Hi, can you take on a flat mailer for 20 microscope slides? Histology labs want it to carry a day's slides from the stainer to the microscope, let the mountant dry with the slides lying face up, then post the same slides to another lab. They buy on price and throw it away once it's soiled, so it has to be cheap. Think 50,000 a year. It stays dry and is never washed.

It must take the three common slides: 76 x 26 mm, 75 x 25 mm and 3 x 1 inch, 1.0 to 1.2 mm thick. The cover glass adds 0.2 mm and is up to 40 mm long, around the middle of the slide. Nothing may touch it, even if the closed mailer gets turned over, and no slide may wander into its neighbour's place. Gloved fingers should get any slide out without tweezers and without disturbing the others. People often read part of a batch while the rest stays covered. There's a strip of bench 240 mm wide beside the microscope, and it has to sit there with all the slides in reach. Opening should take less than 1 N, with nothing loose to lose. For the post they'll tape it shut and put it in a padded envelope, 250 x 380 mm inside. Keep it under 8 mm thick when closed and under 400 g full.

We're a card-converting shop. We cut and glue all day, with hand assembly in jigs, but we can only crease in straight lines right across a sheet, one line at a time, at about 40 seconds each. Anything else has to come in ready to use.

# The design

**Twenty slides on a narrow bench**

The loads are tiny: a 75 x 25 x 1 mm slide weighs 4.7 g. Geometry decides this job. Each slide needs its own place, lying flat, with a way for a finger to get at it. The cover must keep off the specimen either way up, and must disappear on a 240 mm strip of bench.

I first try three columns of seven. With 78 x 27 mm wells at pitches of 95 and 32 mm, that tray is about 297 x 242 mm. Neither side fits the bench strip, and a cover split down the middle would meet over the centre column. Two columns of ten give 202 x 338 mm, which fits both the strip and the envelope, and leave a plain strip down the middle.

A loose lid gets lost. One hinged lid as wide as the tray uncovers everything at once. I choose two flaps, each 100 mm wide, hung on the long edges, so one column can stay covered. Lying open, the mailer is 415 mm wide, far over the strip, so each flap must also fold right under the tray. That means 360 degrees of travel.

**Wells from flat board**

Our trade points to white-lined greyboard. A pocket 1.5 mm deep can't be creased into one sheet, so I cut windows in a 1.5 mm frame and glue it to a 2 mm backing. The thickest slide with its cover glass is 1.4 mm, just below the frame's top.

The 78 x 27 mm window leaves 1.8 to 3 mm of play along the slide and 1 to 2 mm across. Ribs between wells are 5 mm wide. At each end of a well a round notch reaches 4.5 mm further, for a fingertip. It is narrower than a slide, so the slide still stops at the well's end.

On a flat floor, a thin slide in a close pocket is awkward to pick up. So I press three troughs, 0.5 mm deep, into the backing. They leave a 60 mm land under the middle of each column, and the slide's ends overhang it by 6 to 9 mm. Press one end down 0.5 mm and the slide tips over the land's edge. With the most overhang, the other end rises 66 x 0.5 / 9 = 3.7 mm, well clear of the 1.5 mm wall, and can be taken by its edges. With 6.5 mm of overhang the push is 0.046 N x 31 / 6.5 = 0.22 N.

**Keeping the flap off the specimen**

A flat flap would touch the cover glass as soon as the closed mailer was turned over. I press a recess into the flap, 0.5 mm deep and 61 mm wide. Every slide is longer than that, so it lands on the flap's flat borders by its ends, and a 0.2 mm cover glass keeps 0.3 mm of air.

Made our way, one line at a time, these bands would take twenty creases a mailer, or 800 s at 40 s each. So the backing and flaps come in ready embossed, with each board's bands pressed in one stroke. The recess and troughs run straight through to both ends of their boards, which keeps the embossing tools plain. Each slope is 3 mm wide with a 2 mm inside radius, to be gentle on the lining. Folded under, the back of the recess nests in the hollow beneath the land, so the flap lies flat there too.

Thicker board is tempting. With 3 mm backing and flaps, the closed mailer would be about 8.7 mm thick, over the limit. At 2 mm it has 1.3 mm in hand.

**A hinge that goes all the way round**

A crease in 2 mm board, worked one way and then the other, would soon break its lining. I use bought gummed tape of coated cambric, 0.1 mm thick with its glue. One tape goes on the inner faces and one on the outer, glued together in the gap, with 8 mm laps on the boards. The inner tape is 28 mm wide because it also runs down the boards' edges; the outer is a plain 22.5 mm strip.

The gap is the critical size. When shut, the web stands up round tray, two laps and flap: 3.5 + 0.2 + 2 = 5.7 mm. Going round the doubled inner tape adds pi x 0.2 = 0.63 mm, so it needs 6.33 mm. I set 6.5 mm. The 0.17 mm to spare covers about 3% scatter in board thickness. A much narrower gap holds the flap ajar, and a much wider one lets it lift off the slides.

The shut flaps end 2 mm apart on the frame's centre strip. That strip is 17 mm wide, and 8 mm between opposite notches, so each flap still has 3 mm to rest on there. A thumb notch 22 mm wide and 8.5 mm deep, through frame and backing at the middle of the near edge, bares a corner of each flap. There is no latch; weight keeps the flaps down.

**Making and putting together**

The backing and flaps come in embossed and cut to outline, made to our drawings. We blank the frame on a steel-rule die, its outline and twenty windows in one stroke. Backing and frame share an outline, so their edges lie flush and can be set against the same fences.

The outer tapes go into a jig, glue up. The backing is set on them, then the frame is glued to the lands and borders, with no glue in the wells. The flaps follow against 6.5 mm spacers, recess up. The inner tapes are laid over the gaps, pressed down onto the outer tapes and rolled. The mailer cures flat under weight, then each flap is folded both ways.

**Check against the brief**

- Twenty slides of all three sizes, flat and face up: met, in twenty 78 x 27 mm wells for slides of at most 76.2 x 26 mm. Drying isn't shown yet: open flaps leave the mountant bare to the air, but how long it takes, and whether any that runs over an edge glues the slide to the land, must be tried.
- Cover glass untouched, either way up: met at rest, with the flaps held shut, by 0.3 mm for a 40 mm glass centred on the slide. Squeezed in the post, the recess could bend that far, which is to be tested. A 50 mm glass set close to the slide's end could touch a flap border when turned over.
- Slides stay in their own places: met on paper with the flaps taped shut. With its creases crushed flat, the web has 0.33 mm of slack. With the 0.2 mm of tape laps, that puts the hinge side 0.53 mm off the frame, which is 0.45 mm at the slide's outer end. A 1 mm slide keeps 0.55 mm of wall. Rough handling in the post is to be tested. Untaped, it's missed: only a hand keeps the flaps shut while the mailer is turned over, and slides can drop out and break. The flaps need a closure of their own before release, tested to hold a full mailer upside down.
- Out with gloved fingers: one finger tips the slide and the other hand takes it by its edges. This works on paper; gloves are to be tested, with full neighbouring wells to see that those slides stay put.
- Part of the batch covered: met, one column at a time. With one flap shut and the other under the tray, though, the tray leans 2 mm over about 95 mm, just over a degree, and can rock. A trial with full wells must show whether it keeps still while a slide is tipped out.
- Bench strip of 240 mm: met, at about 213 mm with both flaps under. The tray has to be lifted level to fold them there, and the flaps need room beside the strip as they swing.
- Opening under 1 N: met without that closure. A 47 g flap takes 0.46 N x 50 / 96 = 0.24 N at a thumb 4 mm in from its edge, and I estimate 0.03 N for the cloth. That leaves 0.73 N at the thumb, but upside down the flap and ten slides with cover glasses, 65 g, already pull there with 0.24 + 0.64 x 54 / 96 = 0.6 N. A closure that gives way to the lift could let go at a slight jolt, so it must be undone first by a move of its own, also under 1 N and to be tested.
- Nothing loose: met, apart from the slides.
- Envelope: met, at about 204 x 338 mm closed against 250 x 380 mm inside.
- Under 8 mm: met, at about 6.7 mm over troughs and recesses.
- Under 400 g: met. About 307 cm³ of board at 0.7 g/cm³, with the tape, is about 217 g. Twenty of the heaviest slides add some 120 g and their cover glasses about 10 g, which makes 347 g.
- Cheap: missed until the embossed boards and the assembly have a price. Creasing the bands ourselves, at 800 s a mailer, would take about 11,000 press hours a year, so the backing and flaps are bought in. What they cost is still to be quoted; until then, this is the design's main weakness. Hand assembly, eight pieces a mailer, has yet to be timed and costed for 50,000 a year.

Some smaller weak spots stay open. The centre strip hangs 0.5 mm above its trough and will give under a thumb; pressing a sample must show that the frame's glue on the lands beside it holds. The recesses are open at their ends, so some dust can enter; the labs have yet to say whether their slides can take that. With a flap open, only weight holds the slides, so the mailer must be carried shut, and the closure has to keep it so.

The model below still lacks the flaps' closure. Only 2 mm is free between the shut flaps, and each must still fold right under the tray, so where to anchor the closure and how it holds one flap alone have to be worked out. I won't release the mailer until that and the price of the embossed boards and the assembly are settled.

design.py (build123d, millimetres) builds the pieces and their assembly, and ends with product, the parts list, where each made piece names the folder of its shop programs. Its other words: bodies: what moves as one, the first standing still; joins: how the copies of a body hold; joints: a tree, each at 0 in the pose drawn; after: joints that move first; holds_by: the pair that keeps a setting, or hand, or load; loose: taken away before the rest moves; lifted: off the floor for this move; stops: copies that meet at the end of a range; order: each copy with the way it comes from, and how far; show: about six seconds of the product at work; prop: only held or worked on; flexes: a piece that bends as the hinge; slings: cloth or cord fast to two bodies; yearly: how many are made in a year; spec: the ratings, loads, sizes and flows of such a product; turn: leaves its place by turning.

FILE: design.py
"""Cardboard slide mailer for 20 microscope slides, lying open."""
from math import copysign, cos, degrees, pi, radians
from build123d import *

# Boards: white-lined greyboard
BOARD = 2  # backing and flaps
FRAME = 1.5  # depth of the wells under a slide: glass of 1.2 and its cover glass
LENGTH = 338
TRAY_W = 202
FLAP_W = 100
THUMB_R, THUMB_DEPTH = 11.5, 8.5

# Wells, for slides to ISO 8037-1 (76 x 26), 75 x 25 and 3 x 1 inch
WELL_L, WELL_W, WELL_R = 78, 27, 0.5
COLUMNS, ROWS = 2, 10
COLUMN_PITCH, ROW_PITCH = 95, 32
WELLS_Y = 1.5  # the near border is wider, for the thumb notch
FINGER_R, FINGER_DEPTH, FINGER_BLEND = 10, 4.5, 1.5

# Bands pressed into backing and flaps; their widths are taken at the top
SUNK, RAMP, PRESS_R = 0.5, 3, 2  # depth, width of each slope and its inside radius
LAND_W = 60  # stands under the middle of the slides: pressed at one end, a slide tips up at the other
TROUGH_W = 15  # under the slides' outer ends
RECESS_W = 61  # keeps the shut flap off the specimens
RECESS_BORDER = 13.5  # to the flap's free edge

# Hinges: gummed tape of coated cambric
TAPE = 0.1  # with its glue
LAP = 8
CREASE_R = 0.05
GAP = 6.5  # set by spacers at glue-up: enough for the shut stack, too little to let a slide under the flap

SLIDE_L, SLIDE_W, SLIDE_T = 75, 25, 1
FILLED = [7, 9, 10, 16, 18, 19, 20]  # wells that hold a slide
SLIDE_SHIFT = 1  # they lie toward the centre strip

TRAY_T = BOARD + FRAME
SHUT_T = TRAY_T + 2 * TAPE + BOARD  # tray, both inner laps and flap
WEB_NEEDS = SHUT_T + pi * (1.5 * TAPE + CREASE_R)  # shut, the outer tape goes round the doubled inner one
assert WEB_NEEDS < GAP < WEB_NEEDS + SLIDE_T / 4

FLOOR_Z = SUNK + BOARD
HINGE_X = (TRAY_W + GAP) / 2
FLAP_X = HINGE_X + (GAP + FLAP_W) / 2
LAND_IN, LAND_OUT = (COLUMN_PITCH - LAND_W) / 2, (COLUMN_PITCH + LAND_W) / 2
TROUGHS = [(-LAND_OUT - TROUGH_W, -LAND_OUT), (-LAND_IN, LAND_IN), (LAND_OUT, LAND_OUT + TROUGH_W)]
RECESS = [(FLAP_W / 2 - RECESS_BORDER - RECESS_W, FLAP_W / 2 - RECESS_BORDER)]
WELLS = [((column - (COLUMNS - 1) / 2) * COLUMN_PITCH, WELLS_Y + ((ROWS - 1) / 2 - row) * ROW_PITCH)
         for column in range(COLUMNS) for row in range(ROWS)]
SLIDE_AT = {n: (x - copysign(SLIDE_SHIFT, x), y, FLOOR_Z) for n, (x, y) in enumerate(WELLS, 1) if n in FILLED}


def tray_outline(width=TRAY_W):
    with BuildSketch() as outline:
        Rectangle(width, LENGTH)
        with Locations((0, THUMB_DEPTH - THUMB_R - LENGTH / 2)):
            Circle(THUMB_R, mode=Mode.SUBTRACT)
    return outline.sketch


def well_outline():
    with BuildSketch() as outline:
        RectangleRounded(WELL_L, WELL_W, WELL_R)
        with GridLocations(WELL_L + 2 * (FINGER_DEPTH - FINGER_R), 0, 2, 1):
            Circle(FINGER_R)
        fillet(outline.vertices().filter_by(lambda v: 0 < round(abs(v.Y)) < FINGER_R), FINGER_BLEND)
    return outline.sketch


def pressed_line(width, bands):
    # The middle of a board with sunk bands; they run through to both ends of the board
    low, high = BOARD / 2, BOARD / 2 + SUNK
    corners = [corner for start, end in bands
               for corner in [(start, high), (start + RAMP, low), (end - RAMP, low), (end, high)]]
    with BuildLine() as middle:
        FilletPolyline((-width / 2, high), *corners, (width / 2, high), radius=PRESS_R + BOARD / 2)
    return middle.line


def make_backing():
    # The frame is glued on the two lands and both borders; the slides' ends stand free over the troughs
    with BuildPart() as backing:
        with BuildSketch(Plane.XZ):
            trace(pressed_line(TRAY_W, TROUGHS), line_width=BOARD)
        extrude(amount=LENGTH / 2, both=True)
        extrude(tray_outline(), amount=FLOOR_Z, mode=Mode.INTERSECT)
    return backing.part


def make_well_frame():
    with BuildPart() as frame:
        with BuildSketch():
            add(tray_outline())
            with Locations(*WELLS):
                add(well_outline(), mode=Mode.SUBTRACT)
        extrude(amount=FRAME)
    return frame.part


def make_flap():
    with BuildPart() as flap:
        with BuildSketch(Plane.XZ):
            trace(pressed_line(FLAP_W, RECESS), line_width=BOARD)
        extrude(amount=LENGTH / 2, both=True)
    return flap.part


def make_inner_tape():
    # Flat from the roll, as it lies once rubbed down: over the frame, into the gap, and up onto the flap
    wall, web = (GAP - TAPE) / 2, TAPE / 2
    with BuildPart() as tape:
        with BuildSketch(Plane.XZ):
            with BuildLine():
                FilletPolyline((-GAP / 2 - LAP, web + TRAY_T), (-wall, web + TRAY_T), (-wall, web),
                               (wall, web), (wall, web + BOARD), (GAP / 2 + LAP, web + BOARD),
                               radius=CREASE_R + TAPE / 2)
            trace(line_width=TAPE)
        extrude(amount=LENGTH / 2, both=True)
    return tape.part


def make_outer_tape():
    # Under backing and flap, glued to the inner tape in the gap
    with BuildPart() as tape:
        with BuildSketch():
            Rectangle(GAP + 2 * LAP, LENGTH)
        extrude(amount=TAPE)
    return tape.part


def make_slide():
    with BuildPart() as slide:
        with BuildSketch():
            Rectangle(SLIDE_L, SLIDE_W)
        extrude(amount=SLIDE_T)
    return slide.part


if __name__ == "__main__":
    flap, inner, outer, slide = make_flap(), make_inner_tape(), make_outer_tape(), make_slide()
    assembly = Compound(children=[
        Location((0, 0, 0)) * make_backing(),  # Backing-1
        Location((0, 0, FLOOR_Z)) * make_well_frame(),  # Well frame-1
        Location((-FLAP_X, 0, 0), (0, 0, 180)) * flap,  # Flap-1
        Location((FLAP_X, 0, 0)) * flap,  # Flap-2
        Location((-HINGE_X, 0, SUNK), (0, 0, 180)) * inner,  # Inner tape-1
        Location((HINGE_X, 0, SUNK)) * inner,  # Inner tape-2
        Location((-HINGE_X, 0, SUNK - TAPE)) * outer,  # Outer tape-1
        Location((HINGE_X, 0, SUNK - TAPE)) * outer,  # Outer tape-2
        *[Location(place) * slide for place in SLIDE_AT.values()],  # Slide
    ])

SIDES = [("left", 1, -1), ("right", 2, 1)]  # name, copy, sign of x
SLIDES = [f"Slide-{i + 1}" for i in range(len(FILLED))]
CARD = {"material": "card", "finish": "#eceef4 card"}  # greyboard lined with white paper
CLOTH = {"material": "fabric", "finish": "#dfae2c fabric"}  # coated cambric

# Each web creases along the tray's edge and along the flap's edge, and stands as a spine when the flap is shut
LOOP = 1  # of the web, taken up when a flap is folded under and its recess nests in the backing
SPARE = (GAP - SHUT_T) / 2  # taken up at each corner of the spine
TRAY_CREASE_X, TRAY_CREASE_Z = TRAY_W / 2 + SPARE - SUNK / 2, SUNK + LOOP - SPARE
FLAP_CREASE_X, FLAP_CREASE_Z = TRAY_W / 2 + GAP - LOOP, SUNK / 2
SHUT = round(90 + degrees(2 * TAPE / FLAP_W), 1)  # lap lies on lap, and the free edge on the centre strip
OVERHANG = (SLIDE_L - LAND_W) / 2 - SLIDE_SHIFT  # of a slide's outer end
TIPPED = round(degrees(SUNK / OVERHANG), 1)  # that end lies in the trough

# By hand: a flap is taken at the corner that shuts over the thumb notch, a slide at its ends
FLAP_N, CLOTH_N = 0.24, 0.03  # at the grip: a level flap, the creasing cloth (an estimate)
SLIDE_N, TIP_N = 0.05, 0.22  # to lift a slide, and to tip it over the land's edge
GRIP_IN = 4  # from the flap's edges


def swing(act, joint, start, end, upright=0):
    """The left flap turns about one crease, pushed on one face; upright: the angle of the other crease."""
    way = 1 if end > start else -1
    return {"act": act, "joint": joint, "from": start, "to": end, "grip": "Flap-1", "hold": "Backing-1",
            "at": [GRIP_IN - FLAP_X - FLAP_W / 2, GRIP_IN - LENGTH / 2, SUNK if way > 0 else FLOOR_Z],
            "by": ["weight", "creasing of the cloth"], "source": "worked",
            "curve": [[a, round(CLOTH_N + way * FLAP_N * cos(radians(upright + a)), 2)]
                      for a in range(start, end + way, 30 * way)]}


def handle(act, move, start, end, newtons, at):
    """The slide in well 10 is tipped, raised or lowered; at: the place of the finger, from the slide's origin."""
    return {"act": act, "joint": f"slide 10.{move}", "from": start, "to": end, "grip": "Slide-3", "hold": "Backing-1",
            "at": [*Vector(SLIDE_AT[10]) + at], "by": ["weight"], "source": "worked",
            "curve": [[start, newtons], [end, newtons]]}


product = {
    "name": "Cardboard slide mailer, 20 slides",
    "yearly": 50000,
    "pieces": {
        "Backing": {"folder": "backing", **CARD},
        "Well frame": {"folder": "well_frame", **CARD},
        "Flap": {"folder": "flap", **CARD},
        "Inner tape": {"bought": "gummed cloth hinge tape 28 x 0.1, off the roll", **CLOTH},
        "Outer tape": {"bought": "gummed cloth hinge tape 22.5 x 0.1, off the roll", **CLOTH},
        "Slide": {"bought": "microscope slide 75 x 25 x 1", "material": "soda-lime glass", "finish": "clear",
                  "grams": 4.7, "prop": True}},
    # Both tapes are slings, glued to tray and flap, and only their web folds; each is listed with one body
    "bodies": {
        "tray": ["Backing-1", "Well frame-1", "Inner tape-1", "Inner tape-2"],
        **{f"{side} web": [f"Outer tape-{i}"] for side, i, _ in SIDES},
        **{f"{side} flap": [f"Flap-{i}"] for side, i, _ in SIDES},
        **{f"slide {n}": [copy] for n, copy in zip(FILLED, SLIDES)}},
    "joints": [
        # A flap turns 360 degrees: from under the tray to upright on its own crease, then with the web over the wells
        *[{"name": f"{side} web", "type": "hinge", "on": "tray", "moves": f"{side} web",
           "at": [x * TRAY_CREASE_X, 0, TRAY_CREASE_Z], "axis": [0, -x, 0], "range": [0, SHUT],
           "after": {f"{side} flap": 90}, "flexes": f"Inner tape-{i}", "holds_by": "hand"} for side, i, x in SIDES],
        *[{"name": f"{side} flap", "type": "hinge", "on": f"{side} web", "moves": f"{side} flap",
           "at": [x * FLAP_CREASE_X, 0, FLAP_CREASE_Z], "axis": [0, -x, 0], "range": [-180, 90], "lifted": True,
           "flexes": f"Inner tape-{i}", "holds_by": "hand"} for side, i, x in SIDES],
        # A slide only lies in its well: it tips over the land's outer edge, and is lifted clear of the flap's sweep
        *[{"name": f"slide {n}", "type": "turn-slide", "on": "tray", "moves": f"slide {n}",
           "at": [copysign(LAND_OUT, x), y, z], "axis": [0, 0, 1], "about": [0, copysign(1, x), 0],
           "range": {"slide": [0, 120], "turn": [0, TIPPED]}, "loose": True} for n, (x, y, z) in SLIDE_AT.items()]],
    "stops": [{"joint": f"{side} {crease}", "at": angle, "between": [f"Flap-{i}", board]} for side, i, _ in SIDES
              for crease, angle, board in [("web", SHUT, "Well frame-1"), ("flap", -180, "Backing-1")]],
    "slings": [[f"{tape} tape-{i}", "tray", f"{side} flap"] for side, i, _ in SIDES for tape in ("Inner", "Outer")],
    "joins": [
        ["Well frame-1", "Backing-1", "glue"],
        *[[*pair, "glue"] for _, i, _ in SIDES for pair in [
            (f"Outer tape-{i}", "Backing-1"), (f"Outer tape-{i}", f"Flap-{i}"), (f"Outer tape-{i}", f"Inner tape-{i}"),
            (f"Inner tape-{i}", "Well frame-1"), (f"Inner tape-{i}", f"Flap-{i}")]]],
    # In a jig: fences line up the boards' edges, and spacers hold the flaps at their gap while they are taped
    "order": [
        {"put": ["Outer tape-1", "Outer tape-2"]},
        *[{"put": copies, "from": [0, 0, 1], "travel": 20} for copies in [
            ["Backing-1"], ["Well frame-1"], ["Flap-1", "Flap-2"], ["Inner tape-1", "Inner tape-2"], SLIDES]]],
    "show": [
        {"move": {"slide 10.turn": TIPPED}, "seconds": 0.4},
        {"move": {"slide 10.slide": 40, "slide 10.turn": 0}, "seconds": 0.7},
        {"move": {"slide 10.slide": 0}, "seconds": 0.7},
        {"move": {"left flap": 90, "left web": SHUT}, "seconds": 1.3},
        {"move": {"right flap": 90, "right web": SHUT}, "seconds": 1.3},
        {"move": {"left flap": 0, "left web": 0, "right flap": 0, "right web": 0}, "seconds": 1.6}],
    "spec": {
        "size": [2 * FLAP_X + FLAP_W, LENGTH, SUNK + TRAY_T + TAPE], "grams": 250,  # lying open, with its seven slides
        "mates": [], "wetted": [], "meets": [], "range_c": [5, 40],
        "acts": [swing("open a flap", "left web", 90, 0, upright=90),
                 swing("lay a flap flat", "left flap", 90, 0),
                 swing("fold a flap under", "left flap", 0, -180),
                 handle("lay a slide in", "slide", 10, 0, -SLIDE_N, (-SLIDE_L / 2, 0, SLIDE_T / 2)),
                 handle("tip a slide up", "turn", 0, TIPPED, TIP_N, (-SLIDE_L / 2, 0, SLIDE_T)),
                 handle("thin pick", "slide", 0, 10, SLIDE_N, (SLIDE_L / 2, 0, SLIDE_T / 2)),
                 swing("bring a flap back", "left flap", -180, 0),
                 swing("raise a flap", "left flap", 0, 90),
                 swing("close a flap", "left web", 0, 90, upright=90)]},
}
